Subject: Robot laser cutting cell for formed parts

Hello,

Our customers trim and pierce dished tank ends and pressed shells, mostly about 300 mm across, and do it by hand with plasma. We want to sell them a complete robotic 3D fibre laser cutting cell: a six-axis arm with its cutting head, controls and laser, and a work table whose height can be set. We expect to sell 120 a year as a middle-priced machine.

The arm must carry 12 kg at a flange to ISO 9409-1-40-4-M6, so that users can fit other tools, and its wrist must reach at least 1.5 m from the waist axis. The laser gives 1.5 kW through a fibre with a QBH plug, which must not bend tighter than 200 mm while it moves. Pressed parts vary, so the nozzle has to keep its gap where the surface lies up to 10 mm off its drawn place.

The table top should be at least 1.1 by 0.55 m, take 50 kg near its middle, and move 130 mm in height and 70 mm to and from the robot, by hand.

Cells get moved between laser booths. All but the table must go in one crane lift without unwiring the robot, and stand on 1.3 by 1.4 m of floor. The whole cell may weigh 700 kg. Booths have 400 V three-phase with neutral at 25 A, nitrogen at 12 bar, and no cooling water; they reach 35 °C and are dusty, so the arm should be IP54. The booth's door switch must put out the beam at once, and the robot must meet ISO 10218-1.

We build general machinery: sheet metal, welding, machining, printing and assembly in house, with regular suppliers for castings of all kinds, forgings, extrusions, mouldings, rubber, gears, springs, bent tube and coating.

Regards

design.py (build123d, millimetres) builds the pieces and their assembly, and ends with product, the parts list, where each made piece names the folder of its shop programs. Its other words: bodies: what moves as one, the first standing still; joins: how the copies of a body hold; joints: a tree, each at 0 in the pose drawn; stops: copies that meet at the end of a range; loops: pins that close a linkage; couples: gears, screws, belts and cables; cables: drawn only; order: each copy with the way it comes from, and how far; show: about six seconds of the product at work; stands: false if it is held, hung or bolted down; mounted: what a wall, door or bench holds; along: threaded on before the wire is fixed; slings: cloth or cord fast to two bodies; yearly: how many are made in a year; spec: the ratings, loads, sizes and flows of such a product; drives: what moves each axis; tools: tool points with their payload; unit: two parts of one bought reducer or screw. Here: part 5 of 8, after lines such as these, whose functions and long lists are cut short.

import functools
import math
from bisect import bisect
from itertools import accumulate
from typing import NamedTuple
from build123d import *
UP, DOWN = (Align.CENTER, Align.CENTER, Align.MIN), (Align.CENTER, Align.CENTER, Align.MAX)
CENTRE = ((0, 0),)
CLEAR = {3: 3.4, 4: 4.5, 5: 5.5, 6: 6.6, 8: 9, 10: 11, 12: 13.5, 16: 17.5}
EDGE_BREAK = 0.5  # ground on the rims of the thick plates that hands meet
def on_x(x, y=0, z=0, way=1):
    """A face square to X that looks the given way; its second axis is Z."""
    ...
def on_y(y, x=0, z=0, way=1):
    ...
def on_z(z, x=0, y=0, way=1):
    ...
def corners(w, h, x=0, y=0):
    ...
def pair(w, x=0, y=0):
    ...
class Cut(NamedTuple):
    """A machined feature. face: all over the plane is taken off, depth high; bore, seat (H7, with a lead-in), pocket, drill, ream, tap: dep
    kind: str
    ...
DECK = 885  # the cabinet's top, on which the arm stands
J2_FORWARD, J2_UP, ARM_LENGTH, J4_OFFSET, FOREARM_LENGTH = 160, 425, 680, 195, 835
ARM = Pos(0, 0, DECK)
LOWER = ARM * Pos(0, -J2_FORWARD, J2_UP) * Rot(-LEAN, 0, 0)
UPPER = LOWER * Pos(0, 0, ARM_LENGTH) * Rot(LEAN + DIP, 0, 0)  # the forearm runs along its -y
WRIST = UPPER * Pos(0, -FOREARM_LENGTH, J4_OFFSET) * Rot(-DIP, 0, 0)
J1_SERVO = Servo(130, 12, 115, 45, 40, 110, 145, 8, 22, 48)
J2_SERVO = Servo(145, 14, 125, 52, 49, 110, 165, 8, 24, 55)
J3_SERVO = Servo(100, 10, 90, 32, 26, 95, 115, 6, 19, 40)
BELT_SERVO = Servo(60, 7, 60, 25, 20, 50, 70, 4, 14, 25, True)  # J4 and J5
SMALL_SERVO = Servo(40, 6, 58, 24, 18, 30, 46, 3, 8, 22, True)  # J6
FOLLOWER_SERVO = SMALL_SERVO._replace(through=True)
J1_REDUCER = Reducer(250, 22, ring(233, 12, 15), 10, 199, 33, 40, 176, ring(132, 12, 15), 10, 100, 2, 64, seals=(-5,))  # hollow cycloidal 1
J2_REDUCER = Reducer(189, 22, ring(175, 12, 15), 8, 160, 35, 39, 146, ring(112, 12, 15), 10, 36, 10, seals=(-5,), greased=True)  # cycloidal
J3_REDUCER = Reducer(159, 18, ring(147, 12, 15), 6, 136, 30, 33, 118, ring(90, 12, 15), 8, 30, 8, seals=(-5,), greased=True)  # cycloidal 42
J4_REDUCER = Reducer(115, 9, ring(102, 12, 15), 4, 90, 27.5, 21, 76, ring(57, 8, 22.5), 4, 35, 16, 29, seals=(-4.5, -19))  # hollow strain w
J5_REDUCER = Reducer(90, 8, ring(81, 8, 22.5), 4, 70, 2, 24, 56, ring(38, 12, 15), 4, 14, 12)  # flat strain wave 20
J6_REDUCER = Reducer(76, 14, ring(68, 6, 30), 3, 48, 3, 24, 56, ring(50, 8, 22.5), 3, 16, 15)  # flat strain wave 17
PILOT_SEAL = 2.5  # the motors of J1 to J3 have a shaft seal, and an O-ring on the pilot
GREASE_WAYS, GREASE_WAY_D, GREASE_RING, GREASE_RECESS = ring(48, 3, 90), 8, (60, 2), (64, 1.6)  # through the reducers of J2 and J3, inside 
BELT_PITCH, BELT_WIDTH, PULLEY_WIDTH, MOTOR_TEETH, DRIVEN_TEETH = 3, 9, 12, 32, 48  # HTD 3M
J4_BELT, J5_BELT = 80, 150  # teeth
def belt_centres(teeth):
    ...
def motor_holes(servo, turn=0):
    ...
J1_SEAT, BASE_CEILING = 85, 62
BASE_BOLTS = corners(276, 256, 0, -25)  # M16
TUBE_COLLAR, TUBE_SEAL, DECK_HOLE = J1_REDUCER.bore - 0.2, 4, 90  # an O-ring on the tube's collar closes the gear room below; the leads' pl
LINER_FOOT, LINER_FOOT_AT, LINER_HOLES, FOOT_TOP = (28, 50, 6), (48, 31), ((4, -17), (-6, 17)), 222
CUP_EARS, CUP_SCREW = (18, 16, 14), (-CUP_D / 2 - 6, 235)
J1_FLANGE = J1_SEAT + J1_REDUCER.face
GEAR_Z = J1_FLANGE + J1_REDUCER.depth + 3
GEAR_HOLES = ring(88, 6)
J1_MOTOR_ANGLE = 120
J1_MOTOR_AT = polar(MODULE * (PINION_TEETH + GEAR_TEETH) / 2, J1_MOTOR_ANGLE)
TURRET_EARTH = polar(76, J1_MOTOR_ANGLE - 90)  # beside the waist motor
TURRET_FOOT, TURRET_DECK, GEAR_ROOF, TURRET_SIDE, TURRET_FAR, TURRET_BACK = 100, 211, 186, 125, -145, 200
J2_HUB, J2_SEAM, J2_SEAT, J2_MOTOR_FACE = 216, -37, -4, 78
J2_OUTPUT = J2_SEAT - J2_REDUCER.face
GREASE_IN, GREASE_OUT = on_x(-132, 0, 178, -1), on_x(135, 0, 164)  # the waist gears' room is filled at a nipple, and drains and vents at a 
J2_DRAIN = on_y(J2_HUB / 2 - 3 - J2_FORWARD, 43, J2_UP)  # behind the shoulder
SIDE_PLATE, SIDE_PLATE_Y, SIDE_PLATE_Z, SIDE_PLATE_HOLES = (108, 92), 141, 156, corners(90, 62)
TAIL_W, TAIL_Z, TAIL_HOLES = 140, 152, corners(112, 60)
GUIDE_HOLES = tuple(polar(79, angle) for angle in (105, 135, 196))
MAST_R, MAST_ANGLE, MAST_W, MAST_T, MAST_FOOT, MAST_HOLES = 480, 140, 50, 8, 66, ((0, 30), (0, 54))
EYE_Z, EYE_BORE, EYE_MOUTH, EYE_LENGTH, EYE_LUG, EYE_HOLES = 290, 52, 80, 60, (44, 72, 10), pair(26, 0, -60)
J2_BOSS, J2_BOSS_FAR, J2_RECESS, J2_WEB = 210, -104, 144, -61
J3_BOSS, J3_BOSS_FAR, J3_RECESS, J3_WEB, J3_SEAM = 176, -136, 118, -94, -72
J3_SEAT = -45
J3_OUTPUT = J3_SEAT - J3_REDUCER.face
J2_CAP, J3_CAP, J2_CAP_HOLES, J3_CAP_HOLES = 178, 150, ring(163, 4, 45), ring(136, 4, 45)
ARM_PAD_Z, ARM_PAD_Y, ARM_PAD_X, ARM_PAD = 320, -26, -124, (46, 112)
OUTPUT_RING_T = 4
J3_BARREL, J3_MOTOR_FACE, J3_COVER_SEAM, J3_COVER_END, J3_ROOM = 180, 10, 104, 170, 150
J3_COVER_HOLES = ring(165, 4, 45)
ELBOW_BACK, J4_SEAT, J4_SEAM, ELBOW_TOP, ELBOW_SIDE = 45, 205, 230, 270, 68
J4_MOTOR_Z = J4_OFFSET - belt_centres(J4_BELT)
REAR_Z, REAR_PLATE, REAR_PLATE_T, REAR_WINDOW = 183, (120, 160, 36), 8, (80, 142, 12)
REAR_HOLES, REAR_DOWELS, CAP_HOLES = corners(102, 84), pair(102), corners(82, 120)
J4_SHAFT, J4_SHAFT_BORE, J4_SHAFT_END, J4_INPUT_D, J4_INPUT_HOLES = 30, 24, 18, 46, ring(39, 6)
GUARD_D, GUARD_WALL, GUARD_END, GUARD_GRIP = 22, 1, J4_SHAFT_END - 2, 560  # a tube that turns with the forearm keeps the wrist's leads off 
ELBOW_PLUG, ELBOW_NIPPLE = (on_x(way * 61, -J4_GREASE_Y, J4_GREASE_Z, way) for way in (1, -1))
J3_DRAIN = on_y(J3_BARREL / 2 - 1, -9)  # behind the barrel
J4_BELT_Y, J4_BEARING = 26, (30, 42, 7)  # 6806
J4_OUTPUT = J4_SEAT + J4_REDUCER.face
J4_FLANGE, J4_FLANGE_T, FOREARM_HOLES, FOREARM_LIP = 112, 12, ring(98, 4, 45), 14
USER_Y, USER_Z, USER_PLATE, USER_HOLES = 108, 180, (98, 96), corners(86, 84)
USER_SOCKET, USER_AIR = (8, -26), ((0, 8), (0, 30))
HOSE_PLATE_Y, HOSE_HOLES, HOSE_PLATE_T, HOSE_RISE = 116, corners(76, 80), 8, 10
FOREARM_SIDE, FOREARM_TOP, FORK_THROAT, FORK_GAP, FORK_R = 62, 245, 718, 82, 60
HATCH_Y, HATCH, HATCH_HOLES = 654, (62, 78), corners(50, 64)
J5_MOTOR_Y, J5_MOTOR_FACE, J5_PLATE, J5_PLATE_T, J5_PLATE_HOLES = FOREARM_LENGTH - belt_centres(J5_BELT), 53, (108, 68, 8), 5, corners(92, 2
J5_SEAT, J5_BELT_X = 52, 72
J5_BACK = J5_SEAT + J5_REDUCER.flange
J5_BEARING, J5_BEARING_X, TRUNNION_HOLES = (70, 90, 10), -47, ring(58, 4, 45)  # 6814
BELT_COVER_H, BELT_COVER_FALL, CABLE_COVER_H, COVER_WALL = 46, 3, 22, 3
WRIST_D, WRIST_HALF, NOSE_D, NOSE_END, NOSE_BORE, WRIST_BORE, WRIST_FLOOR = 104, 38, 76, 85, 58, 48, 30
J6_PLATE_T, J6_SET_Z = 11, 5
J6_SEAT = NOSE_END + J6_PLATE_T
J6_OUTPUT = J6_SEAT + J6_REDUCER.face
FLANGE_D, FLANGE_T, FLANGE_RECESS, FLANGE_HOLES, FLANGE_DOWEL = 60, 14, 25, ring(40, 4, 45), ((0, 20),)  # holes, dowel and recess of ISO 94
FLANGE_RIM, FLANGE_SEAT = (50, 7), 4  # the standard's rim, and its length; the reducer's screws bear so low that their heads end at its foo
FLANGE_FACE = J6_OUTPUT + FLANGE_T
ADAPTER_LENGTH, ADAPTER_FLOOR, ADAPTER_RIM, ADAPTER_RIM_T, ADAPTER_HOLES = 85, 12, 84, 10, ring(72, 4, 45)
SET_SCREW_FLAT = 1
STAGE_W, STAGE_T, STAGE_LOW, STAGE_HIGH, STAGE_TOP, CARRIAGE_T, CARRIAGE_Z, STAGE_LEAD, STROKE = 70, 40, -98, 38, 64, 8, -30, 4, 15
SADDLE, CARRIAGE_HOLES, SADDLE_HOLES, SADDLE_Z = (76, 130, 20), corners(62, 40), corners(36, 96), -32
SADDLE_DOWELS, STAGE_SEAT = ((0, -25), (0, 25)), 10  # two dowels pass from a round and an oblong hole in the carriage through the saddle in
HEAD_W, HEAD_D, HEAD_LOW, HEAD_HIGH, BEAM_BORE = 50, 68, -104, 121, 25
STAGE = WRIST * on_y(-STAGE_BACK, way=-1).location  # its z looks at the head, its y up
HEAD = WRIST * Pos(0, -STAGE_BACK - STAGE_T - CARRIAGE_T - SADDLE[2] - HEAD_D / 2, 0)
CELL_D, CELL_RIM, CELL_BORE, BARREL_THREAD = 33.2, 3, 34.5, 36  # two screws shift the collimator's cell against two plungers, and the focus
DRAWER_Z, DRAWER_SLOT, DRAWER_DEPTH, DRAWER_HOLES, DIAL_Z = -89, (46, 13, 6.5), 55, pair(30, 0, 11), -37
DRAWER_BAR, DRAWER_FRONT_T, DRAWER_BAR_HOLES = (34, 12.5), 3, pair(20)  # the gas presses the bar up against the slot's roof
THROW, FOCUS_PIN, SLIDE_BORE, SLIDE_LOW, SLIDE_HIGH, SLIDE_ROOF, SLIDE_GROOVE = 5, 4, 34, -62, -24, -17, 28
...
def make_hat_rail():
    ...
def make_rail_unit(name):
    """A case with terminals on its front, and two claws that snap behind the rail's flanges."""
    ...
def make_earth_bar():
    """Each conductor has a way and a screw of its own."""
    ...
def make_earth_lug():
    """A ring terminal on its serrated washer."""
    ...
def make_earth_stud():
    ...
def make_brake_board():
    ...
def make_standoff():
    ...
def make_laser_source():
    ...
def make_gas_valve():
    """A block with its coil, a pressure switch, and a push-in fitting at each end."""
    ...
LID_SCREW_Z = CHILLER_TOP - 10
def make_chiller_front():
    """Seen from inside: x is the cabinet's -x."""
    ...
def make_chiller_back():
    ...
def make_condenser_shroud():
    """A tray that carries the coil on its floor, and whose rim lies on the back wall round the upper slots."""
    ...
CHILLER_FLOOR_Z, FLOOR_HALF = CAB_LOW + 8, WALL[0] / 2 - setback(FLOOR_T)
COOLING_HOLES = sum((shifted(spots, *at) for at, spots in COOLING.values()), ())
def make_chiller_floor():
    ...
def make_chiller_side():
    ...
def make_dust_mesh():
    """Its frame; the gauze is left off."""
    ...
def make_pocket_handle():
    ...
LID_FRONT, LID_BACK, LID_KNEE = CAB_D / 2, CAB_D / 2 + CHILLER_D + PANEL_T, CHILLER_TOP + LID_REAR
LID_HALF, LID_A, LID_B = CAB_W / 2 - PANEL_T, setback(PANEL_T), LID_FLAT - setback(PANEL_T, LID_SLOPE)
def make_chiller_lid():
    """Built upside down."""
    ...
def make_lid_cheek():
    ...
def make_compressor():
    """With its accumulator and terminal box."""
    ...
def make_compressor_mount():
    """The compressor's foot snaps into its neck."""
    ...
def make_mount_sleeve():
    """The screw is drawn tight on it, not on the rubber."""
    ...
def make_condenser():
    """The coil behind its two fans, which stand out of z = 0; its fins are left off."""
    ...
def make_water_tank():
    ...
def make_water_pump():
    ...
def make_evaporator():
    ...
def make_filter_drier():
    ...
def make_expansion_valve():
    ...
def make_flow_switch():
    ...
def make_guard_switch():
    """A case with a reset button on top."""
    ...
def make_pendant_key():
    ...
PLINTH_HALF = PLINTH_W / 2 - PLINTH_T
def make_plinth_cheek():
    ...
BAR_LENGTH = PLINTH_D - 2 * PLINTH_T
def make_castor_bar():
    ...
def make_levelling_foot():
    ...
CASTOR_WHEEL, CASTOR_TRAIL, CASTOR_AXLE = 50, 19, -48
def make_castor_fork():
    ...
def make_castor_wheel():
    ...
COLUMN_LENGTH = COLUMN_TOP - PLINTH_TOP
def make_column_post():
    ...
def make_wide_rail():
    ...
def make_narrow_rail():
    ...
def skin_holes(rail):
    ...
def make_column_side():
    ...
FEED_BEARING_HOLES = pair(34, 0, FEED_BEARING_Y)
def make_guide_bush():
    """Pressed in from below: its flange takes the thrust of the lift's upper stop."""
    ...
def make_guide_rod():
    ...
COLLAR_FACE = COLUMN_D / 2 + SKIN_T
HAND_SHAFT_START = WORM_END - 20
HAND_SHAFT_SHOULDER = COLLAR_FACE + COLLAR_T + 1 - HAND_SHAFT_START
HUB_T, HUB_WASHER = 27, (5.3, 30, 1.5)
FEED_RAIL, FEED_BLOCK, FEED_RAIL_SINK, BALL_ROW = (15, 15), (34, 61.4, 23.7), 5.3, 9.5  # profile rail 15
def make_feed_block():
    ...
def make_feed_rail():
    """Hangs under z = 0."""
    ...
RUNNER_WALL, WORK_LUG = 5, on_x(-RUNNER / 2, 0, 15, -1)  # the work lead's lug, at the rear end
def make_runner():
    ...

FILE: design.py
def make_table_top():
    with BuildPart() as top:
        with BuildSketch():
            RectangleRounded(*TABLE_TOP, TABLE_TOP_R)
        extrude(amount=TABLE_TOP_T)
        chamfer(top.edges().filter_by(Plane.XY), EDGE_BREAK)
    return top.part


LUG_T, NUT_HOLES, NUT_FLANGE = 8, pair(32), 6
LUG_CUTS = [Cut("tap", on_z(LUG_T), 5, LUG_T + 2, NUT_HOLES)]


def make_nut_lug():
    with BuildPart() as lug:
        with BuildSketch():
            add(outline([(-26, -20, 8), (26, -20, 8), (26, TOP_Z - FEED_Z), (-26, TOP_Z - FEED_Z)]))
            holes(22.5)
        extrude(amount=LUG_T)
        machine(LUG_CUTS)
    return lug.part


def make_feed_nut():
    return make_turned([(12.2, -16), (22, -16), (22, 0), (42, 0), (42, NUT_FLANGE), (12.2, NUT_FLANGE)], [Cut("drill", on_z(NUT_FLANGE), CLEAR[5], NUT_FLANGE, NUT_HOLES)])


FEED_COLLAR = FEED_BEARING_Y + FEED_BEARING[1] / 2


def make_feed_screw():
    """Along the table's y; the nut runs between its collar and its end stop."""
    front, back = FEED_NUT_Y - NUT_FLANGE - FEED, FEED_NUT_Y + 16 + FEED
    with BuildPart() as screw:
        revolve(half([(0, KNOB_Y - 30), (10, KNOB_Y - 30), (10, FEED_COLLAR), (18, FEED_COLLAR), (18, front), (12, front), (12, back), (18, back), (18, back + 6), (0, back + 6)]), Axis.Z)
        with Locations((10 - SET_SCREW_FLAT, 0, KNOB_Y - 30)):
            Box(10, 10, 26, align=UP, mode=Mode.SUBTRACT)
    return screw.part


FEED_BEARING_CUTS = [Cut("ream", on_y(FEED_BEARING[1] / 2, 0, FEED_Z - SLIDE_Z), 10.05, FEED_BEARING[1] + 2), Cut("tap", on_z(0, way=-1), 6, 14, pair(34))]


def make_feed_bearing():
    with BuildPart() as block:
        Box(*FEED_BEARING, align=UP)
        machine(FEED_BEARING_CUTS)
    return block.part


SLEEVE_LENGTH = FEED_BEARING_Y - FEED_BEARING[1] / 2 - KNOB_Y - 0.2
KNOB_PROFILE = [(10.02, 0), (KNOB_D - 10, 0), (KNOB_D - 8, 1), (KNOB_D - 8, 40), (KNOB_D, 42), (KNOB_D, KNOB_LENGTH - 2), (KNOB_D - 4, KNOB_LENGTH), (0, KNOB_LENGTH), (0, 31), (10.02, 31)]
KNOB_CUTS = [Cut("tap", on_x(KNOB_D / 2 - 4, 0, 16), 5, 14), Cut("tap", on_z(KNOB_LENGTH), 4, 8)]


def make_feed_sleeve():
    return make_ring(11, 16, SLEEVE_LENGTH)


def make_feed_knob():
    """Its wide end is knurled."""
    return make_turned(KNOB_PROFILE, KNOB_CUTS)


DOME_SKIRT = 20


def make_dome():
    """A dished tank head: the sample that is cut."""
    with BuildPart() as dome:
        for inset, mode in ((0, Mode.ADD), (DOME_T, Mode.SUBTRACT)):
            with BuildSketch(Plane.XZ):
                with Locations((0, DOME_SKIRT)):
                    Ellipse(DOME_D / 2 - inset, DOME_H - DOME_SKIRT - inset)
                    Rectangle(DOME_D, DOME_H, align=(Align.MIN, Align.MIN), mode=Mode.INTERSECT)
                Rectangle(DOME_D / 2 - inset, DOME_SKIRT, align=(Align.MIN, Align.MIN))
            revolve(axis=Axis.Z, mode=mode)
    return dome.part


# ================================================================ where the pieces stand
def at(frame, plane, turn=0):
    return frame * plane.location * Rot(0, 0, turn)


def seats(frame, plane, spots=CENTRE):
    return [frame * plane.location * Pos(*spot) for spot in spots]


WORLD = Location()
J1, J1_INPUT, J1_GEAR = at(ARM, on_z(J1_FLANGE, way=-1)), at(ARM, on_z(J1_FLANGE, way=-1), -J1_MOTOR_ANGLE), at(ARM, on_z(GEAR_Z), J1_MOTOR_ANGLE)
J1_MOTOR, PINION = at(ARM, on_z(TURRET_DECK, *J1_MOTOR_AT, -1), 90 - J1_MOTOR_ANGLE), at(ARM, on_z(GEAR_Z - 1, *J1_MOTOR_AT), J1_MOTOR_ANGLE)
J2, J2_MOTOR = at(ARM, on_x(J2_SEAT, way=-1, **J2_AXIS), 180), at(ARM, on_x(J2_MOTOR_FACE, way=-1, **J2_AXIS), 180)
J3, J3_MOTOR = at(UPPER, on_x(J3_SEAT, way=-1)), at(UPPER, on_x(J3_MOTOR_FACE, way=-1))
J4, ROLL_SHAFT, ROLL_FLANGE = (at(UPPER, on_y(-along, 0, J4_OFFSET, -1), -90) for along in (J4_SEAT, J4_SHAFT_END, J4_OUTPUT))
J4_MOTOR, J4_DRIVE = at(UPPER, on_y(-ELBOW_BACK, 0, J4_MOTOR_Z), -90), at(UPPER, on_y(-J4_BELT_Y, 0, J4_OFFSET), -90)
J5, J5_MOTOR, J5_DRIVE = at(UPPER, on_x(J5_BACK, way=-1, **J5_AXIS), 180), at(UPPER, on_x(J5_MOTOR_FACE, -J5_MOTOR_Y, J4_OFFSET)), at(UPPER, on_x(J5_BELT_X, **J5_AXIS))
J6, J6_MOTOR = (at(WRIST, on_y(-along, way=-1), 180) for along in (J6_SEAT, NOSE_END))
FLANGE, ADAPTER = (at(WRIST, on_y(-along, way=-1)) for along in (J6_OUTPUT, FLANGE_FACE))
J4_PULLEY, J5_PULLEY = J4_DRIVE * Pos(belt_centres(J4_BELT), 0), J5_DRIVE * Pos(belt_centres(J5_BELT), 0)
SHOULDER_CAP, ELBOW_CAP = at(LOWER, on_x(J2_BOSS_FAR, way=-1)), at(LOWER, on_x(J3_BOSS_FAR, 0, ARM_LENGTH, -1))
TURRET_PLATE, TAIL, MOTOR_COVER = at(ARM, on_x(TURRET_SIDE, SIDE_PLATE_Y, SIDE_PLATE_Z)), ARM * Pos(0, TURRET_BACK, TAIL_Z), at(UPPER, on_x(J3_COVER_SEAM))
REAR, USER, BRACKET = at(UPPER, on_y(-ELBOW_BACK, 0, REAR_Z)), at(UPPER, on_x(ELBOW_SIDE, -USER_Y, USER_Z)), UPPER * Pos(0, -HOSE_PLATE_Y, ELBOW_TOP)
BELT_SIDE, CABLE_SIDE, HATCH_AT = at(UPPER, on_x(FOREARM_SIDE, **J5_AXIS)), at(UPPER, on_x(-FOREARM_SIDE, way=-1, **J5_AXIS), 180), at(UPPER, on_z(FOREARM_TOP, 0, -HATCH_Y))
ROLL_BEARING, PITCH_BEARING = REAR * Pos(0, J4_OFFSET - REAR_Z, REAR_PLATE_T - J4_BEARING[2]), at(UPPER, on_x(J5_BEARING_X, way=-1, **J5_AXIS))
TRUNNION = at(WRIST, on_x(-WRIST_HALF, way=-1))
FOLLOWER, SADDLE_AT, DRAWER = at(STAGE, on_y(STAGE_TOP, 0, STAGE_AXIS, -1)), STAGE * Pos(0, SADDLE_Z, STAGE_T + CARRIAGE_T), at(HEAD, on_y(HEAD_FRONT - DRAWER_OUT, 0, DRAWER_Z, -1))
ARM_CLAMP, DOOR_STUD = at(LOWER, on_x(ARM_PAD_X, ARM_PAD_Y, ARM_PAD_Z, -1)), on_y(-CAB_D / 2, *DOOR_EARTH).location
TERMINAL = STAGE * Pos(30, 60, -65) * Rot(0, 50, 20)
RIGHT, FRONT, RACK_AT = on_x(CAB_W / 2).location, on_y(-CAB_D / 2, way=-1).location, on_y(RACK_Y, 0, RACK_Z, -1).location
ANCHOR, ISOLATOR, BOOTH_SOCKET, WORK_SOCKET = (on_x(-CAB_W / 2, *spot, -1).location for spot in (SLEEVE_ANCHOR, ISOLATOR_AT, BOOTH_SOCKET_AT, WORK_SOCKET_AT))
GUARD = at(UPPER, on_y(-GUARD_END, 0, J4_OFFSET, -1))
GUIDE, MAST, EYE = ARM * Pos(*J1_MOTOR_AT), ARM * MAST_AT, at(ARM * MAST_AT, MAST_FACE)
DIAL, DIAL_PIN = at(HEAD, DIAL_FACE), at(HEAD, on_y(-SLIDE_GROOVE / 2 - 0.2, THROW, DIAL_Z, -1))
SHELF_PLACE, ENTRY_PLACE, DUST_CAP = Pos(*SHELF_AT, SHELF_Z), on_y(FRAME_BACK, *ENTRY_AT, -1).location, Pos(CAB_W / 2 + 19, -145, 236)
LATCH, SPINDLE, GLAND_AT = FRONT * Pos(*LATCH_AT), FRONT * Pos(*LATCH_AT) * Pos(*LATCH_SPINDLE), RIGHT * Pos(*GLAND_PLATE_AT)
CHILLER_FLOOR, LID = Pos(0, CHILLER_Y, CHILLER_FLOOR_Z), Pos(0, LID_FRONT, LID_TOP) * Rot(0, 180, 0)
COMPRESSOR, CONDENSER = CHILLER_FLOOR * Pos(*COMPRESSOR_AT, FLOOR_T), on_y(CAB_D / 2 + CHILLER_D - PANEL_T - SHROUD[2], 0, COIL_Z).location
PANEL = at(PENDANT, PENDANT_FACE)
COLUMN, HEAD_PLATE, LIFT = TABLE * Pos(0, 0, COLUMN_Z), TABLE * Pos(0, 0, COLUMN_TOP), TABLE * Pos(0, 0, LIFT_Z)
WORM, HAND_SHAFT, COLLAR, HANDWHEEL = (at(TABLE, on_y(-out, WORM_X, WORM_Z, -1)) for out in (0, HAND_SHAFT_START, COLLAR_FACE, HAND_SHAFT_START + HAND_SHAFT_SHOULDER))
FEED_AXIS, FEED_NUT, KNOB = at(TABLE, on_y(0, 0, FEED_Z)), at(TABLE, on_y(FEED_NUT_Y, 0, FEED_Z, -1)), at(TABLE, on_y(KNOB_Y, 0, FEED_Z, -1), 180)
COLUMN_FRONT, COLUMN_BACK = at(COLUMN, on_y(-COLUMN_D / 2, way=-1)), at(COLUMN, on_y(COLUMN_D / 2))
FEET = [Pos(x, y) * Rot(0, 0, turn) for x, y, turn in ((-POST_X, POST_FRONT, 180), (POST_X, POST_FRONT, 270), (-POST_X, POST_BACK, 90), (POST_X, POST_BACK, 0))]


def column_rails(length, out, turns):
    return [at(COLUMN * Rot(0, flip, 0) * Rot(0, 0, turn), on_x(length / 2, (RAIL_T - out) / 2, (COLUMN_LENGTH - RAIL_H) / 2, -1)) for flip in (180, 0) for turn in turns]


# the pieces of which there are several
PLACES = {
    "Front post": [Pos(x, POST_FRONT, PAD_T) for x in (-POST_X, POST_X)],
    "Rear post": [Pos(x, POST_BACK, PAD_T) for x in (-POST_X, POST_X)],
    "Long rail": [on_x(-LONG_RAIL / 2, y, z).location for z in RAIL_HEIGHTS for y in (POST_FRONT, POST_BACK)],
    "Short rail": [on_y(POST_FRONT + TUBE / 2, x, z).location for z, row in zip(RAIL_HEIGHTS, ((-POST_X, POST_X), (-POST_X, POST_X, -BEAM_X, BEAM_X))) for x in row],
    "Strap": [Pos(x, RACK_Y + STRAP[1] / 2, STRAP_LOW) for x in (-STRAP_X, STRAP_X)],
    "Foot pad": [foot * Pos(PAD_OFFSET, PAD_OFFSET) for foot in FEET],
    "Gusset": [at(foot * Rot(0, 0, turn), on_y(GUSSET_T / 2, TUBE / 2, PAD_T, -1)) for foot in FEET for turn in (0, 90)],
    "Hinge pin": [Pos(*HINGE_AT, z) for z in HINGE_HEIGHTS],
    "Hinge socket": [Pos(*HINGE_AT, z) for z in HINGE_HEIGHTS],

    "Eye block": EYE_BLOCKS,
    "Eye bolt": [Pos(x, y, max(DECK, block.position.Z + EYE_BLOCK_T)) * Rot(0, 0, math.degrees(math.atan2(y, x))) for (x, y), block in zip(EYES, EYE_BLOCKS)],
    "Arm socket": [seat * Rot(180, 0, 0) for seat in seats(SHELF_PLACE, on_z(0), POWER_SOCKETS + SIGNAL_SOCKETS)],
    "Socket nut": [panel * Pos(0, 0, -PANEL_T - 4) for panel in (BOOTH_SOCKET, WORK_SOCKET)] + seats(USER, on_z(-4), [USER_SOCKET]) + seats(SHELF_PLACE, on_z(PANEL_T), POWER_SOCKETS + SIGNAL_SOCKETS),
    "Compressor mount": seats(COMPRESSOR, on_z(0), COMPRESSOR_FEET),
    "Mount sleeve": seats(COMPRESSOR, on_z(0), COMPRESSOR_FEET),
    "Cable gland": seats(RIGHT, on_z(0), GLANDS),
    "Gland nut": seats(RIGHT, on_z(-PANEL_T - 4), GLANDS),
    **{name: seats(RACK_AT, on_z(RACK_T), unit[3]) for name, unit in UNITS.items()},
    "Hat rail": [RACK_AT * Pos(HAT_X, z, RACK_T) for z in HAT_LEVELS],
    "Dust mesh": [on_x(x, CHILLER_Y + MESH_AT[0], CHILLER_Z + MESH_AT[1]).location for x in (PANEL_T - CAB_W / 2, CAB_W / 2 - PANEL_T - MESH_T)],
    "Standoff": seats(RACK_AT, on_z(RACK_T, *BOARD_AT), BOARD_HOLES),
    "Earth lug": [RACK_AT * Pos(*RACK_EARTH, RACK_T), Pos(*FLOOR_EARTH, STRAP_LOW), CHILLER_FLOOR * Pos(*CHILLER_EARTH, FLOOR_T),
                  at(ARM, J1_MOTOR_SEAT) * Pos(*TURRET_EARTH) * Rot(0, 0, J1_MOTOR_ANGLE - 90), DOOR_STUD * Pos(0, 0, PANEL_T)],
    "Rivet nut": seats(WORLD, on_y(FRAME_BACK), HANGER_HOLES),
    "Chiller side": [on_x(x, CHILLER_Y, CHILLER_Z).location for x in (-CAB_W / 2, CAB_W / 2 - PANEL_T)],
    "Pocket handle": [on_x(way * CAB_W / 2, CHILLER_Y + HANDLE_AT[0], HANDLE_AT[1], way).location for way in (-1, 1)],
    "Lid cheek": [on_x(x).location for x in (-CAB_W / 2, LID_HALF)],
    "Tail cheek": [at(TAIL, on_x(x)) for x in (-TAIL_W / 2, TAIL_HALF)],
    "Button nut": [Pos(x, BUTTON_Y, LID_TOP - PANEL_T - 4) for x in (STOP_BUTTON_X, KEY_SWITCH_X, BLANK_X)],
    "Pendant key": seats(PANEL, on_z(0), PENDANT_KEYS),
    "Air coupling": seats(USER, on_z(CAP_T), USER_AIR) + [seat * Rot(180, 0, 0) for seat in seats(SHELF_PLACE, on_z(0), AIR_UNIONS)],
    "Air coupling nut": seats(USER, on_z(-3), USER_AIR) + seats(SHELF_PLACE, on_z(PANEL_T), AIR_UNIONS),
    "Hose clamp": [BRACKET * HOSE_BAR_TOP * Pos(0, -along) for along in HOSE_CLAMPS] + [ANCHOR],
    "Grease nipple": [at(ARM, GREASE_IN), at(LOWER, J2_NIPPLE), at(LOWER, J3_NIPPLE), at(UPPER, ELBOW_NIPPLE)],
    "Grease plug": [at(ARM, GREASE_OUT), at(ARM, J2_DRAIN), at(UPPER, J3_DRAIN), at(UPPER, ELBOW_PLUG)],
    "Lead socket": seats(REAR, on_z(REAR_PLATE_T), LEAD_PORTS),
    "Window": [HEAD * Pos(0, 0, z) for z in (WINDOW_Z, HEAD_HIGH + COVER_GLASS_Z)],
    "Window ring": [HEAD * Pos(0, 0, z) for z in (WINDOW_Z + WINDOW[1], HEAD_HIGH + COVER_GLASS_Z - WINDOW_RING[1])],
    "Rear dowel": seats(REAR, on_z(-REAR_PLATE_T), REAR_DOWELS),
    "Saddle dowel": seats(STAGE, CARRIAGE_FACE.offset(-6), SADDLE_DOWELS),
    "Centring plunger": [at(HEAD, plane.offset((CELL_D - HEAD_W) / 2)) for plane in CENTRING[2:]],
    "Motor pulley": [J4_PULLEY, J5_PULLEY],
    "Head fitting": seats(HEAD, HEAD_SIDE, HEAD_FITTINGS) + seats(HEAD * Pos(0, 0, HOLDER_END), GAS_PORT),
    "Plinth cheek": [at(TABLE, on_x(x)) for x in (-PLINTH_W / 2, PLINTH_HALF)],
    "Castor bar": [at(TABLE * Rot(0, 0, turn), on_y(BAR_LENGTH / 2, BAR_X, PLINTH_LOW + BAR[1] / 2, -1)) for turn in (180, 0)],
    "Levelling foot": seats(TABLE, on_z(0), corners(2 * TABLE_FEET[0], 2 * TABLE_FEET[1])),
    "Foot nut": seats(TABLE, on_z(PLINTH_LOW - 6), corners(2 * TABLE_FEET[0], 2 * TABLE_FEET[1])),
    "Castor fork": [place * Rot(0, 0, 90) for place in seats(TABLE, on_z(PLINTH_LOW), corners(2 * CASTORS[0], 2 * CASTORS[1]))],
    "Column post": [TABLE * Pos(*spot, PLINTH_TOP) * Rot(0, 0, 180 + 90 * k) for k, spot in enumerate(corners(WIDE_RAIL, NARROW_RAIL))],
    "Wide rail": column_rails(WIDE_RAIL, COLUMN_D, (0, 180)),
    "Narrow rail": column_rails(NARROW_RAIL, COLUMN_W, (90, 270)),
    "Column side": [at(COLUMN, on_x(way * COLUMN_W / 2, way=way)) for way in (-1, 1)],
    "Collar nut": seats(COLLAR, on_z(-SKIN_T - 3.2), COLLAR_HOLES) + seats(ARM, on_x(-CUP_EARS[0] / 2, *CUP_SCREW, -1)),
    "Guide bush": [seat * Rot(180, 0, 0) for seat in seats(HEAD_PLATE, on_z(0), GUIDES)],
    "Guide rod": seats(TABLE, on_z(GUIDE_END), GUIDES),
    "Stop washer": seats(TABLE, on_z(GUIDE_END - 2), GUIDES),
    "Feed block": seats(TABLE, on_z(SLIDE_Z), FEED_BLOCKS),
    "Feed rail": seats(TABLE, on_z(TOP_Z - RUNNER + RAIL_SEAT), pair(2 * FEED_RAIL_X)),
    "Runner": [at(TABLE, on_y(RUNNER_LENGTH / 2, x, TOP_Z - RUNNER / 2, -1)) for x in (-FEED_RAIL_X, FEED_RAIL_X)]}
PLACES["Earth lug"].append(at(PLACES["Runner"][0], WORK_LUG))
PLACES["Castor wheel"] = [at(fork, on_y(0, CASTOR_TRAIL, CASTOR_AXLE)) for fork in PLACES["Castor fork"]]
PLACES["Clamp cap"] = [clamp * Pos(0, 0, CLAMP_AXIS) for clamp in (*PLACES["Hose clamp"], ARM_CLAMP * Pos(ARM_SLEEVE[0], 0), GUIDE * CRADLE)]
PLACES["Clamp insert"] = [seat for cap in PLACES["Clamp cap"] for seat in seats(cap, on_z(-CLAMP_SLIT / 2), CLAMP_SCREWS)]
# O-rings: bore and cord, and where their middles lie
O_RINGS = {
    **{f"{axis} case seal": (spigot_seal(r.body), [frame * Pos(0, 0, z) for z in r.seals])
       for axis, frame, r in (("J1", J1, J1_REDUCER), ("J2", J2, J2_REDUCER), ("J3", J3, J3_REDUCER), ("J4", J4, J4_REDUCER))},
    "Motor pilot seal": (spigot_seal(J1_SERVO.pilot), [frame * Pos(0, 0, PILOT_SEAL) for frame in (J1_MOTOR, J2_MOTOR)]),
    "J3 pilot seal": (spigot_seal(J3_SERVO.pilot), seats(J3_MOTOR, on_z(PILOT_SEAL))),
    "Collar seal": (spigot_seal(TUBE_COLLAR), seats(ARM, on_z(J1_SEAT + TUBE_SEAL))),
    "Output seal": (GREASE_RING, [at(LOWER, on_x(face - GREASE_RECESS[1] / 2, 0, z)) for face, z in ((J2_OUTPUT, 0), (J3_OUTPUT, ARM_LENGTH))]),
    "Window seal": (WINDOW_SEAL, seats(HEAD, on_z(WINDOW_Z - SQUEEZE * WINDOW_SEAL[1] / 2))),
    "Ceramic seal": (CERAMIC_SEAL, seats(HEAD, on_z(HOLDER_END - SQUEEZE * CERAMIC_SEAL[1] / 2))),
    "Knob seal": (spigot_seal(DIAL_SHAFT), seats(DIAL, on_z(DIAL_SEAL)))}
PLACES.update({name: places for name, (_, places) in O_RINGS.items()})
CAP, BUTTON, SET = 4762, 7380, 4026


def case_seats(frame, r):
    return seats(frame, on_z(r.flange), r.holes)


def motor_seats(frame, servo):
    return seats(frame, on_z(-servo.lip, way=-1), motor_holes(servo))


def set_seat(frame, shaft, length, z=0):
    """A set screw whose tip bears on the shaft's flat."""
    return seats(frame, on_x(shaft / 2 - SET_SCREW_FLAT + length, 0, z))


def on_each(frames, plane, spots):
    return [seat for frame in frames for seat in seats(frame, plane, spots)]


# screws: standard, diameter, length, and where their heads bear. All in the arm and the head, and every set screw, go in with threadlocker; the water plugs with sealant
SCREWS = {
    "Rack screw": (CAP, 6, 10, seats(RACK_AT, on_z(RACK_T), RACK_HOLES)),
    "Unit screw": (CAP, 4, 8, seats(RACK_AT, on_z(RACK_T + 4), sum(map(unit_holes, RACK_UNITS), ()))),
    "Hat rail screw": (CAP, 4, 6, seats(RACK_AT, on_z(RACK_T + HAT[3]), HAT_HOLES)),
    "Earth bar screw": (CAP, 4, 16, seats(RACK_AT, on_z(RACK_T + EARTH_BAR[2], *EARTH_BAR_AT), EARTH_BAR_HOLES)),
    "Earth screw": (CAP, 5, 8, on_each(PLACES["Earth lug"][:3] + PLACES["Earth lug"][5:], on_z(EARTH_LUG_T), CENTRE)),
    "Turret earth screw": (CAP, 5, 10, seats(PLACES["Earth lug"][3], on_z(EARTH_LUG_T))),
    "Deck screw": (BUTTON, 6, 10, seats(ARM, on_z(0), DECK_SCREWS) + seats(ARM * DOCK_AT, on_z(DOCK_T), DOCK_HOLES)),
    "Shelf screw": (CAP, 6, 12, [seat * Rot(180, 0, 0) for seat in seats(WORLD, on_z(FRAME_TOP - PANEL_T), SHELF_SCREWS)]),
    "Entry screw": (CAP, 5, 20, seats(ENTRY_PLACE, on_z(ENTRY_T), ENTRY_HOLES)),
    "Mast screw": (CAP, 8, 16, seats(MAST, on_z(MAST_T), MAST_HOLES)),
    "Guide screw": (CAP, 5, 20, seats(ARM, on_z(FOOT_TOP, *LINER_FOOT_AT), LINER_HOLES) + seats(GUIDE, on_z(FOOT_TOP), GUIDE_HOLES)),
    "Cup screw": (CAP, 4, 25, seats(ARM, on_x(CUP_EARS[0] / 2, *CUP_SCREW))),
    "Board screw": (CAP, 3, 6, seats(RACK_AT, on_z(RACK_T + STANDOFF + BOARD_T, *BOARD_AT), BOARD_HOLES)),
    "Laser screw": (CAP, 5, 10, seats(WORLD, on_z(STRAP_LOW + 3, 0, LASER_Y), LASER_HOLES)),
    "Valve screw": (CAP, 5, 10, seats(WORLD, on_z(STRAP_LOW + 3, *VALVE_AT), VALVE_HOLES)),
    "Filter screw": (BUTTON, 4, 10, [seat for size, place in ((SMALL_FILTER, SMALL_FILTER_AT), (LARGE_FILTER, LARGE_FILTER_AT)) for seat in seats(RIGHT, on_z(-PANEL_T, *place, -1), filter_holes(size))]),
    "Gland plate screw": (BUTTON, 4, 8, seats(GLAND_AT, on_z(CAP_T), GLAND_PLATE_HOLES)),
    "Hook screw": (BUTTON, 4, 8, seats(FRONT, on_z(HOOK_T, *HOOK_AT), HOOK_HOLES)),
    "Latch screw": (CAP, 4, 8, [seat * Rot(180, 0, 0) for seat in seats(LATCH, on_z(-PANEL_T), LATCH_HOLES)]),
    "Tongue screw": (CAP, 5, 12, seats(SPINDLE, on_z(-LATCH_REACH - 4, way=-1))),
    "Hanger screw": (CAP, 8, 20, seats(WORLD, on_y(CAB_D / 2 + PANEL_T), HANGER_HOLES)),
    "Cooling screw": (CAP, 5, 10, seats(CHILLER_FLOOR, on_z(FLOOR_T + 3), COOLING_HOLES) + seats(CONDENSER, on_z(PANEL_T), COIL_HOLES)),
    "Compressor screw": (CAP, 5, 40, seats(COMPRESSOR, on_z(MOUNT_TOP + 2), COMPRESSOR_FEET)),
    "Shroud screw": (BUTTON, 5, 8, seats(CONDENSER, on_z(SHROUD[2] + PANEL_T), SHROUD_HOLES)),
    "Chiller screw": (BUTTON, 4, 8, [seat for way in (-1, 1) for seat in seats(WORLD, on_x(way * CAB_W / 2, CHILLER_Y, CHILLER_Z, way), SIDE_HOLES)]
                      + [on_x(way * CAB_W / 2, CHILLER_Y + y, FLOOR_SCREWS_Z, way).location for way in (-1, 1) for y in FLOOR_SCREWS_Y] + seats(WORLD, on_y(LID_BACK, 0, LID_SCREW_Z), LID_HOLES)),
    "Mesh screw": (BUTTON, 4, 8, seats(PLACES["Dust mesh"][0], on_z(-PANEL_T, way=-1), [(u, -v) for u, v in MESH_HOLES]) + seats(PLACES["Dust mesh"][1], on_z(MESH_T + PANEL_T), MESH_HOLES)),
    "Base bolt": (CAP, 16, 35, [seat * Rot(180, 0, 0) for seat in seats(ARM, on_z(-TOP_T), BASE_BOLTS)]),
    "J1 output screw": (CAP, 10, 40, seats(ARM, on_z(BASE_CEILING, way=-1), J1_REDUCER.out_holes)),
    "J1 case screw": (CAP, 10, 40, case_seats(J1, J1_REDUCER)),
    "Gear screw": (CAP, 5, 16, seats(J1_GEAR, on_z(GEAR_WEB), GEAR_HOLES)),
    "Pinion screw": (SET, 6, 8, seats(PINION, on_y(J1_SERVO.shaft / 2 + 8, 0, PINION_SET_Z))),
    "J1 motor screw": (CAP, 8, 25, motor_seats(J1_MOTOR, J1_SERVO)),
    "Turret plate screw": (BUTTON, 5, 10, seats(TURRET_PLATE, on_z(CAP_T), SIDE_PLATE_HOLES)),
    "Battery screw": (CAP, 4, 10, seats(TAIL, on_y(0, way=-1), BATTERY_HOLES)),
    "Tail screw": (CAP, 5, 12, seats(TAIL, on_y(PANEL_T), TAIL_HOLES)),
    "Hood screw": (BUTTON, 4, 8, seats(TAIL, on_z(TAIL_TOP), HOOD_HOLES)),
    "J2 case screw": (CAP, 8, 35, case_seats(J2, J2_REDUCER)),
    "J2 motor screw": (CAP, 8, 30, motor_seats(J2_MOTOR, J2_SERVO)),
    "J2 output screw": (CAP, 10, 40, seats(LOWER, on_x(J2_WEB - OUTPUT_RING_T, way=-1), J2_REDUCER.out_holes)),
    "J3 output screw": (CAP, 8, 35, seats(LOWER, on_x(J3_WEB - OUTPUT_RING_T, 0, ARM_LENGTH, -1), J3_REDUCER.out_holes)),
    "Boss cap screw": (BUTTON, 4, 10, seats(SHOULDER_CAP, on_z(CAP_T), J2_CAP_HOLES) + seats(ELBOW_CAP, on_z(CAP_T), J3_CAP_HOLES)),
    "Arm clamp screw": (CAP, 5, 16, seats(ARM_CLAMP, on_z(CLAMP_FOOT), CLAMP_HOLES) + seats(EYE, on_z(EYE_LUG[2]), EYE_HOLES)),
    "J3 case screw": (CAP, 6, 30, case_seats(J3, J3_REDUCER)),
    "J3 motor screw": (CAP, 6, 20, motor_seats(J3_MOTOR, J3_SERVO)),
    "Motor cover screw": (CAP, 4, 12, seats(MOTOR_COVER, on_z(COVER_WALL), J3_COVER_HOLES)),
    "User plate screw": (BUTTON, 4, 8, seats(USER, on_z(CAP_T), USER_HOLES)),
    "Bracket screw": (CAP, 6, 16, seats(BRACKET, on_z(HOSE_PLATE_T), HOSE_HOLES)),
    "Bracket clamp screw": (CAP, 5, 12, on_each(PLACES["Hose clamp"][:2], on_z(CLAMP_FOOT), CLAMP_HOLES)),
    "Anchor screw": (CAP, 5, 12, seats(ANCHOR, on_z(CLAMP_FOOT), CLAMP_HOLES)),
    "Clamp cap screw": (CAP, 5, 16, on_each(PLACES["Clamp cap"], on_z(CLAMP_EAR), CLAMP_SCREWS)),

    "J4 case screw": (CAP, 4, 16, case_seats(J4, J4_REDUCER)),
    "Roll shaft screw": (CAP, 3, 10, seats(ROLL_SHAFT, on_z(ROLL_SHAFT_LENGTH - 5, way=-1), J4_INPUT_HOLES)),
    "J4 motor screw": (CAP, 4, 14, seats(J4_MOTOR, on_z(REAR_PLATE_T), motor_holes(BELT_SERVO))),
    "Rear plate screw": (CAP, 5, 16, seats(REAR, on_z(REAR_PLATE_T), REAR_HOLES)),
    "Rear cap screw": (CAP, 4, 10, seats(REAR, on_z(REAR_PLATE_T + COVER_WALL), CAP_HOLES)),
    "Motor pulley screw": (SET, 4, 6, set_seat(J4_PULLEY, BELT_SERVO.shaft, 6) + set_seat(J5_PULLEY, BELT_SERVO.shaft, 6)),
    "J4 pulley screw": (SET, 4, 6, set_seat(J4_DRIVE, J4_SHAFT, 6)),
    "J4 output screw": (CAP, 4, 14, seats(ROLL_FLANGE, on_z(J4_FLANGE_T - 5), J4_REDUCER.out_holes)),
    "Forearm screw": (CAP, 6, 25, seats(UPPER, on_y(-POCKET_Y, 0, J4_OFFSET, -1), FOREARM_HOLES)),
    "J5 case screw": (CAP, 4, 16, seats(J5, on_z(0, way=-1), J5_REDUCER.holes)),
    "J5 motor screw": (CAP, 4, 10, seats(J5_MOTOR, on_z(J5_PLATE_T), motor_holes(BELT_SERVO))),
    "Motor plate screw": (CAP, 4, 12, seats(J5_MOTOR, on_z(J5_PLATE_T), J5_PLATE_HOLES)),
    "J5 pulley screw": (SET, 4, 12, set_seat(J5_DRIVE, J5_REDUCER.core, 12)),
    "Side cover screw": (CAP, 4, 10, on_each((BELT_SIDE, CABLE_SIDE), on_z(COVER_WALL), SIDE_COVER_HOLES)),
    "Hatch screw": (BUTTON, 4, 10, seats(HATCH_AT, on_z(CAP_T), HATCH_HOLES)),
    "J5 output screw": (CAP, 4, 14, seats(WRIST, on_x(WRIST_FLOOR, way=-1), J5_REDUCER.out_holes)),
    "Trunnion screw": (CAP, 4, 30, seats(TRUNNION, on_z(TRUNNION_LENGTH + 3), TRUNNION_HOLES)),
    "J6 motor screw": (CAP, 3, 10, seats(J6_MOTOR, on_z(J6_PLATE_T - 7), motor_holes(SMALL_SERVO))),
    "J6 input screw": (SET, 4, 4, set_seat(J6, SMALL_SERVO.shaft, 4, J6_SET_Z)),
    "J6 case screw": (CAP, 3, 35, case_seats(J6, J6_REDUCER)),
    "J6 output screw": (CAP, 3, 10, seats(FLANGE, on_z(FLANGE_SEAT), J6_REDUCER.out_holes)),
    "Adapter screw": (CAP, 6, 20, seats(ADAPTER, on_z(ADAPTER_FLOOR), FLANGE_HOLES)),
    "Stage screw": (CAP, 5, 20, seats(STAGE, on_z(STAGE_SEAT), ADAPTER_HOLES)),
    "Follower motor screw": (CAP, 3, 12, motor_seats(FOLLOWER, FOLLOWER_SERVO)),
    "Saddle screw": (CAP, 4, 20, seats(SADDLE_AT, on_z(SADDLE[2] - 6, 0, CARRIAGE_Z - SADDLE_Z), CARRIAGE_HOLES)),
    "Head screw": (CAP, 5, 20, seats(SADDLE_AT, on_z(8, way=-1), SADDLE_HOLES)),
    "Centring screw": (SET, 4, 8, [at(HEAD, plane.offset((CELL_D - HEAD_W) / 2 + 8)) for plane in CENTRING[:2]]),
    "Water plug": (SET, 5, 6, seats(HEAD, on_y(HEAD_FRONT, WATER_X, 0, -1), WATER_WAYS)),
    "Drawer screw": (CAP, 3, 10, seats(DRAWER, on_z(DRAWER_FRONT_T), DRAWER_HOLES)),
    "Drawer front screw": (BUTTON, 3, 8, seats(DRAWER, on_z(DRAWER_FRONT_T, 0, DRAWER_LIFT), DRAWER_BAR_HOLES)),
    "Amplifier screw": (CAP, 3, 10, seats(at(HEAD, HEAD_FAR), on_z(5), AMPLIFIER_HOLES)),
    "Keeper screw": (SET, 4, 16, seats(HEAD, KEEPER_SEAT.offset(-0.3))),
    "Screen screw": (BUTTON, 3, 4, seats(HEAD, on_z(HEAD_LOW, *SCREEN_SCREW, -1))),
    "Lower post screw": (CAP, 8, 20, seats(TABLE, on_z(PLINTH_TOP - PLINTH_T, way=-1), PORTS)),
    "Lower rail screw": (CAP, 5, 10, seats(TABLE, on_z(PLINTH_TOP - PLINTH_T, way=-1), RAIL_SCREWS)),
    "Upper post screw": (CAP, 8, 30, seats(HEAD_PLATE, on_z(HEAD_PLATE_T - 9), PORTS)),
    "Upper rail screw": (CAP, 5, 20, seats(HEAD_PLATE, on_z(HEAD_PLATE_T - 6), RAIL_SCREWS)),
    "Jack bolt": (CAP, 8, 25, seats(HEAD_PLATE, on_z(HEAD_PLATE_T - 9), JACK_HOLES)),
    "Panel screw": (BUTTON, 4, 6, on_each((COLUMN_FRONT, COLUMN_BACK), on_z(SKIN_T), skin_holes(WIDE_RAIL)) + on_each(PLACES["Column side"], on_z(SKIN_T), skin_holes(NARROW_RAIL))),
    "Collar screw": (CAP, 4, 16, seats(COLLAR, on_z(COLLAR_T - 4.5), COLLAR_HOLES)),
    "Hand shaft screw": (SET, 5, 6, set_seat(HAND_SHAFT, 10, 6, 10)),
    "Handwheel screw": (SET, 5, 10, set_seat(HANDWHEEL, 12, 10, 7)),
    "Hub screw": (BUTTON, 5, 16, seats(HANDWHEEL, on_z(HUB_T + HUB_WASHER[2]))),
    "Knob end screw": (BUTTON, 4, 6, seats(KNOB, on_z(KNOB_LENGTH))),
    "Rod screw": (CAP, 8, 20, seats(LIFT, on_z(LIFT_T - 8.5), GUIDES)),
    "Stop screw": (CAP, 8, 16, seats(TABLE, on_z(GUIDE_END - 2, way=-1), GUIDES)),
    "Jack head screw": (CAP, 6, 25, seats(LIFT, on_z(LIFT_T), JACK_HEAD_HOLES)),
    "Block screw": (CAP, 4, 20, on_each(PLACES["Feed block"], on_z(-LIFT_T, way=-1), FEED_BLOCK_HOLES)),
    "Feed bearing screw": (CAP, 6, 25, [seat * Rot(180, 0, 0) for seat in seats(LIFT, on_z(0), FEED_BEARING_HOLES)]),
    "Rail screw": (CAP, 4, 14, on_each(PLACES["Feed rail"], on_z(FEED_RAIL_SINK - FEED_RAIL[1], way=-1), FEED_RAIL_HOLES)),
    "Nut screw": (CAP, 5, 12, seats(FEED_NUT, on_z(NUT_FLANGE), NUT_HOLES)),
    "Knob screw": (SET, 5, 12, set_seat(KNOB, 10, 12, 16))}
PLACES.update({name: screws[3] for name, screws in SCREWS.items()})
# clinch nuts: under the name of the screws that they take, for each the sheet that holds it and how far behind the screw's head it lies
NUTS = {"Laser screw": [("Cabinet floor", 3 + FLOOR_T)] * 4, "Valve screw": [("Cabinet floor", 3 + FLOOR_T)] * 2,
        "Gland plate screw": [("Right panel", CAP_T + PANEL_T)] * 4, "Hook screw": [("Door", HOOK_T + PANEL_T)] * 2,
        "Cooling screw": [("Chiller floor", 3 + FLOOR_T)] * len(COOLING_HOLES),
        "Chiller screw": [("Chiller back" if way * y > 0 else "Chiller front", 2 * PANEL_T) for way in (-1, 1) for y, _ in SIDE_HOLES] + [("Chiller floor", PANEL_T + FLOOR_T)] * 4
        + [("Chiller back", 2 * PANEL_T)] * 2,
        "Hood screw": [("Tail plate", 2 * PANEL_T)] * 4, "Anchor screw": [("Left panel", CLAMP_FOOT + PANEL_T)] * 2,
        "Entry screw": [("Rear panel", ENTRY_T + PANEL_T)] * 2, "Compressor screw": [("Chiller floor", MOUNT_TOP + 2 + FLOOR_T)] * 4,
        "Shroud screw": [("Condenser shroud", 2 * PANEL_T)] * len(SHROUD_HOLES),
        "Earth screw": [("Mounting plate", EARTH_LUG_T + RACK_T), ("Cabinet floor", EARTH_LUG_T + FLOOR_T), ("Chiller floor", EARTH_LUG_T + FLOOR_T)]}
CLINCHED = {f"M{d} clinch nut": [(name, sheet, seat * on_z(-grip, way=-1).location) for name, sheets in NUTS.items() if SCREWS[name][1] == d for seat, (sheet, grip) in zip(PLACES[name], sheets)]
            for d in (4, 5)}
PLACES.update({name: [place for _, _, place in row] for name, row in CLINCHED.items()})


def screw(name):
    return make_screw(*SCREWS[name][:3])


def o_ring(name):
    return make_o_ring(*O_RINGS[name][0])


if __name__ == "__main__":
    front_post = make_front_post()
    rear_post = make_rear_post()
    long_rail = make_long_rail()
    short_rail = make_short_rail()
    foot_pad = make_foot_pad()
    gusset = make_gusset()
    strap = make_strap()
    rivet_nut = make_rivet_nut()
    m4_clinch_nut = make_clinch_nut(4)
    m5_clinch_nut = make_clinch_nut(5)
    hinge_pin = make_hinge_pin()
    hinge_socket = make_hinge_socket()
    cable_gland = make_bulkhead(20, 26, 24, 24, 11)
    gland_nut = make_nut(20, 24, 4)
    eye_block = make_eye_block()
    eye_bolt = make_eye_bolt()
    large_servo_drive = make_rack_unit("Large servo drive")
    small_servo_drive = make_rack_unit("Small servo drive")
    motion_controller = make_rack_unit("Motion controller")
    height_controller = make_rack_unit("Height controller")
    power_supply = make_rail_unit("Power supply")
    safety_relay = make_rail_unit("Safety relay")
    contactor = make_rail_unit("Contactor")
    mains_filter = make_rack_unit("Mains filter")
    mains_inlet = make_rail_unit("Mains inlet")
    fuse_block = make_rail_unit("Fuse block")
    chiller_controller = make_rail_unit("Chiller controller")
    earth_lug = make_earth_lug()
    main_breaker = make_rail_unit("Main breaker")
    standoff = make_standoff()
    chiller_side = make_chiller_side()
    pocket_handle = make_pocket_handle()
    lid_cheek = make_lid_cheek()
    button_nut = make_nut(22, 27, 4)
    pendant_key = make_pendant_key()
    arm_socket = make_bulkhead(20, 27, PLUG_LENGTH, 26, 0)
    socket_nut = make_nut(20, 24, 4)
    compressor_mount = make_compressor_mount()
    mount_sleeve = make_mount_sleeve()
    grease_nipple = make_bulkhead(6, 7, 11, 6.5, 0, 5.5)
    lead_socket = make_bulkhead(LEAD_PORT_D, 16, LEAD_PLUG[1], LEAD_PLUG[0], 0, REAR_PLATE_T)
    window = make_window()
    window_ring = make_ring(24, *WINDOW_RING)
    tail_cheek = make_tail_cheek()
    hose_clamp = make_hose_clamp()
    hat_rail = make_hat_rail()
    dust_mesh = make_dust_mesh()
    clamp_cap = make_clamp_cap()
    clamp_insert = make_turned([(5, -8), (6, -8), (6, 0), (5, 0)])
    grease_plug = make_turned([(0, -8), (10, -8), (10, 0), (15, 0), (15, 3, 1), (5, 3), (5, -2), (0, -2)])
    rear_dowel = make_dowel(5, 16)
    saddle_dowel = make_dowel(5, 32)
    centring_plunger = make_plunger()
    air_coupling = make_bulkhead(10, 14, 14, 12, 5)
    air_coupling_nut = make_nut(10, 13, 3)
    motor_pulley = make_pulley(MOTOR_TEETH, BELT_SERVO.shaft, flanged=True)
    head_fitting = make_elbow_fitting()
    plinth_cheek = make_plinth_cheek()
    castor_bar = make_castor_bar()
    levelling_foot = make_levelling_foot()
    foot_nut = make_nut(12, 18, 6)
    castor_fork = make_castor_fork()
    castor_wheel = make_castor_wheel()
    column_post = make_column_post()
    wide_rail = make_wide_rail()
    narrow_rail = make_narrow_rail()
    column_side = make_column_side()
    guide_bush = make_guide_bush()
    collar_nut = make_nut(4, 7, 3.2)
    guide_rod = make_guide_rod()
    stop_washer = make_ring(8.4, 24, 2)
    feed_block = make_feed_block()
    feed_rail = make_feed_rail()
    runner = make_runner()
    assembly = Compound(children=[
        *[place * front_post for place in PLACES["Front post"]],  # Front post
        *[place * rear_post for place in PLACES["Rear post"]],  # Rear post
        *[place * long_rail for place in PLACES["Long rail"]],  # Long rail
        *[place * short_rail for place in PLACES["Short rail"]],  # Short rail
        *[place * foot_pad for place in PLACES["Foot pad"]],  # Foot pad
        *[place * gusset for place in PLACES["Gusset"]],  # Gusset
        Pos(0, 0, FLOOR_Z) * make_cabinet_floor(),  # Cabinet floor-1
        *[place * strap for place in PLACES["Strap"]],  # Strap
        ARM * make_grommet(DECK_HOLE, TOP_T, [(0, 0, DECK_HOLE - 10)]),  # Deck grommet-1
        MAST * make_mast(),  # Mast-1
        EYE * make_sleeve_eye(),  # Sleeve eye-1
        SHELF_PLACE * make_connector_shelf(),  # Connector shelf-1
        *[place * arm_socket for place in PLACES["Arm socket"]],  # Arm socket
        *[place * socket_nut for place in PLACES["Socket nut"]],  # Socket nut
        ENTRY_PLACE * make_entry_frame(),  # Entry frame-1
        on_y(FRAME_BACK, *WATER_PORT, -1).location * make_sheet_grommet(WATER_PORT_D, WATER_HOSES, 2 * PANEL_T),  # Hose grommet-1
        Pos(0, 0, FRAME_TOP) * make_top_plate(),  # Top plate-1
        on_x(-CAB_W / 2, (DOOR_DEPTH - CAB_D) / 2, FRAME_TOP - FASCIA[1] / 2).location * make_fascia(),  # Fascia-1
        on_x(FRAME_SIDE).location * make_right_panel(),  # Right panel-1
        on_x(-CAB_W / 2).location * make_left_panel(),  # Left panel-1
        on_y(CAB_D / 2, way=-1).location * make_rear_panel(),  # Rear panel-1
        on_x(-CAB_W / 2, *SLEEVE_PORT, -1).location * make_sleeve_entry(),  # Sleeve entry-1
        *[place * rivet_nut for place in PLACES["Rivet nut"]],  # Rivet nut
        *[place * m4_clinch_nut for place in PLACES["M4 clinch nut"]],  # M4 clinch nut
        *[place * m5_clinch_nut for place in PLACES["M5 clinch nut"]],  # M5 clinch nut
        *[place * hinge_pin for place in PLACES["Hinge pin"]],  # Hinge pin
        *[place * hinge_socket for place in PLACES["Hinge socket"]],  # Hinge socket
        on_y(-CAB_D / 2, 0, DOOR_Z).location * make_door(),  # Door-1
        DOOR_STUD * make_earth_stud(),  # Earth stud-1
        DOOR_STUD * Pos(0, 0, PANEL_T + EARTH_LUG_T) * make_nut(5, 8, 4.7),  # Earth stud nut-1
        FRONT * Pos(*HOOK_AT) * make_cable_hook(),  # Cable hook-1
        LATCH * make_latch(),  # Latch-1
        SPINDLE * make_latch_spindle(),  # Latch spindle-1
        SPINDLE * Pos(0, 0, -LATCH_REACH) * make_latch_tongue(),  # Latch tongue-1
        GLAND_AT * make_gland_plate(),  # Gland plate-1
        GLAND_AT * Pos(*SOCKET_AT, CAP_T) * make_bulkhead(24, 32, 52, 26, 0),  # Pendant socket-1
        GLAND_AT * Pos(*SOCKET_AT, -4) * make_nut(24, 30, 4),  # Pendant socket nut-1
        DUST_CAP * make_dust_cap(),  # Dust cap-1
        *[place * cable_gland for place in PLACES["Cable gland"]],  # Cable gland
        *[place * gland_nut for place in PLACES["Gland nut"]],  # Gland nut
        RIGHT * Pos(*MAINS_GLAND) * make_bulkhead(25, 33, 30, 31, 16),  # Mains gland-1
        RIGHT * Pos(*MAINS_GLAND, -PANEL_T - 4) * make_nut(25, 30, 4),  # Mains gland nut-1
        ISOLATOR * make_isolator_handle(),  # Isolator handle-1
        at(ISOLATOR, on_z(-PANEL_T, way=-1)) * make_isolator(),  # Isolator switch-1
        BOOTH_SOCKET * make_bulkhead(20, 26, 30, 24, 0),  # Booth socket-1
        WORK_SOCKET * make_bulkhead(20, 26, 30, 24, 0),  # Work socket-1
        RACK_AT * Pos(*EARTH_BAR_AT, RACK_T) * make_earth_bar(),  # Earth bar-1
        RIGHT * Pos(*SMALL_FILTER_AT) * make_filter(SMALL_FILTER, 16),  # Exit filter-1
        RIGHT * Pos(*LARGE_FILTER_AT) * make_filter(LARGE_FILTER, 70),  # Filter fan-1
        *[place * eye_block for place in PLACES["Eye block"]],  # Eye block
        *[place * eye_bolt for place in PLACES["Eye bolt"]],  # Eye bolt
        RACK_AT * make_mounting_plate(),  # Mounting plate-1

        *[place * large_servo_drive for place in PLACES["Large servo drive"]],  # Large servo drive
        *[place * small_servo_drive for place in PLACES["Small servo drive"]],  # Small servo drive
        *[place * motion_controller for place in PLACES["Motion controller"]],  # Motion controller
        *[place * height_controller for place in PLACES["Height controller"]],  # Height controller
        *[place * power_supply for place in PLACES["Power supply"]],  # Power supply
        *[place * safety_relay for place in PLACES["Safety relay"]],  # Safety relay
        *[place * contactor for place in PLACES["Contactor"]],  # Contactor
        *[place * mains_filter for place in PLACES["Mains filter"]],  # Mains filter
        *[place * mains_inlet for place in PLACES["Mains inlet"]],  # Mains inlet
        *[place * fuse_block for place in PLACES["Fuse block"]],  # Fuse block
        *[place * chiller_controller for place in PLACES["Chiller controller"]],  # Chiller controller
        *[place * earth_lug for place in PLACES["Earth lug"]],  # Earth lug
        *[place * main_breaker for place in PLACES["Main breaker"]],  # Main breaker
        *[place * standoff for place in PLACES["Standoff"]],  # Standoff
        RACK_AT * Pos(*BOARD_AT, RACK_T + STANDOFF) * make_brake_board(),  # Brake board-1
        Pos(0, LASER_Y, STRAP_LOW) * make_laser_source(),  # Laser source-1
        Pos(*VALVE_AT, STRAP_LOW) * make_gas_valve(),  # Gas valve-1
        on_y(CAB_D / 2, 0, CHILLER_Z).location * make_chiller_front(),  # Chiller front-1
        on_y(CAB_D / 2 + CHILLER_D, 0, CHILLER_Z, -1).location * make_chiller_back(),  # Chiller back-1
        CHILLER_FLOOR * make_chiller_floor(),  # Chiller floor-1
        COMPRESSOR * Pos(0, 0, MOUNT_H) * make_compressor(),  # Compressor-1
        *[place * compressor_mount for place in PLACES["Compressor mount"]],  # Compressor mount
        *[place * mount_sleeve for place in PLACES["Mount sleeve"]],  # Mount sleeve
        CONDENSER * make_condenser(),  # Condenser-1
        CONDENSER * make_condenser_shroud(),  # Condenser shroud-1
        CHILLER_FLOOR * Pos(*COOLING["Water tank"][0], FLOOR_T) * make_water_tank(),  # Water tank-1
        CHILLER_FLOOR * Pos(*COOLING["Water pump"][0], FLOOR_T) * make_water_pump(),  # Water pump-1
        CHILLER_FLOOR * Pos(*COOLING["Evaporator"][0], FLOOR_T) * make_evaporator(),  # Evaporator-1
        CHILLER_FLOOR * Pos(*COOLING["Filter drier"][0], FLOOR_T) * make_filter_drier(),  # Filter drier-1
        CHILLER_FLOOR * Pos(*COOLING["Expansion valve"][0], FLOOR_T) * make_expansion_valve(),  # Expansion valve-1
        CHILLER_FLOOR * Pos(*COOLING["Laser flow switch"][0], FLOOR_T) * make_flow_switch(),  # Laser flow switch-1
        CHILLER_FLOOR * Pos(*COOLING["Head flow switch"][0], FLOOR_T) * make_flow_switch(),  # Head flow switch-1
        CHILLER_FLOOR * Pos(*COOLING["Pressure switch"][0], FLOOR_T) * make_guard_switch(),  # Pressure switch-1
        CHILLER_FLOOR * Pos(*COOLING["Frost switch"][0], FLOOR_T) * make_guard_switch(),  # Frost switch-1
        *[place * chiller_side for place in PLACES["Chiller side"]],  # Chiller side
        *[place * pocket_handle for place in PLACES["Pocket handle"]],  # Pocket handle
        LID * make_chiller_lid(),  # Chiller lid-1
        *[place * lid_cheek for place in PLACES["Lid cheek"]],  # Lid cheek
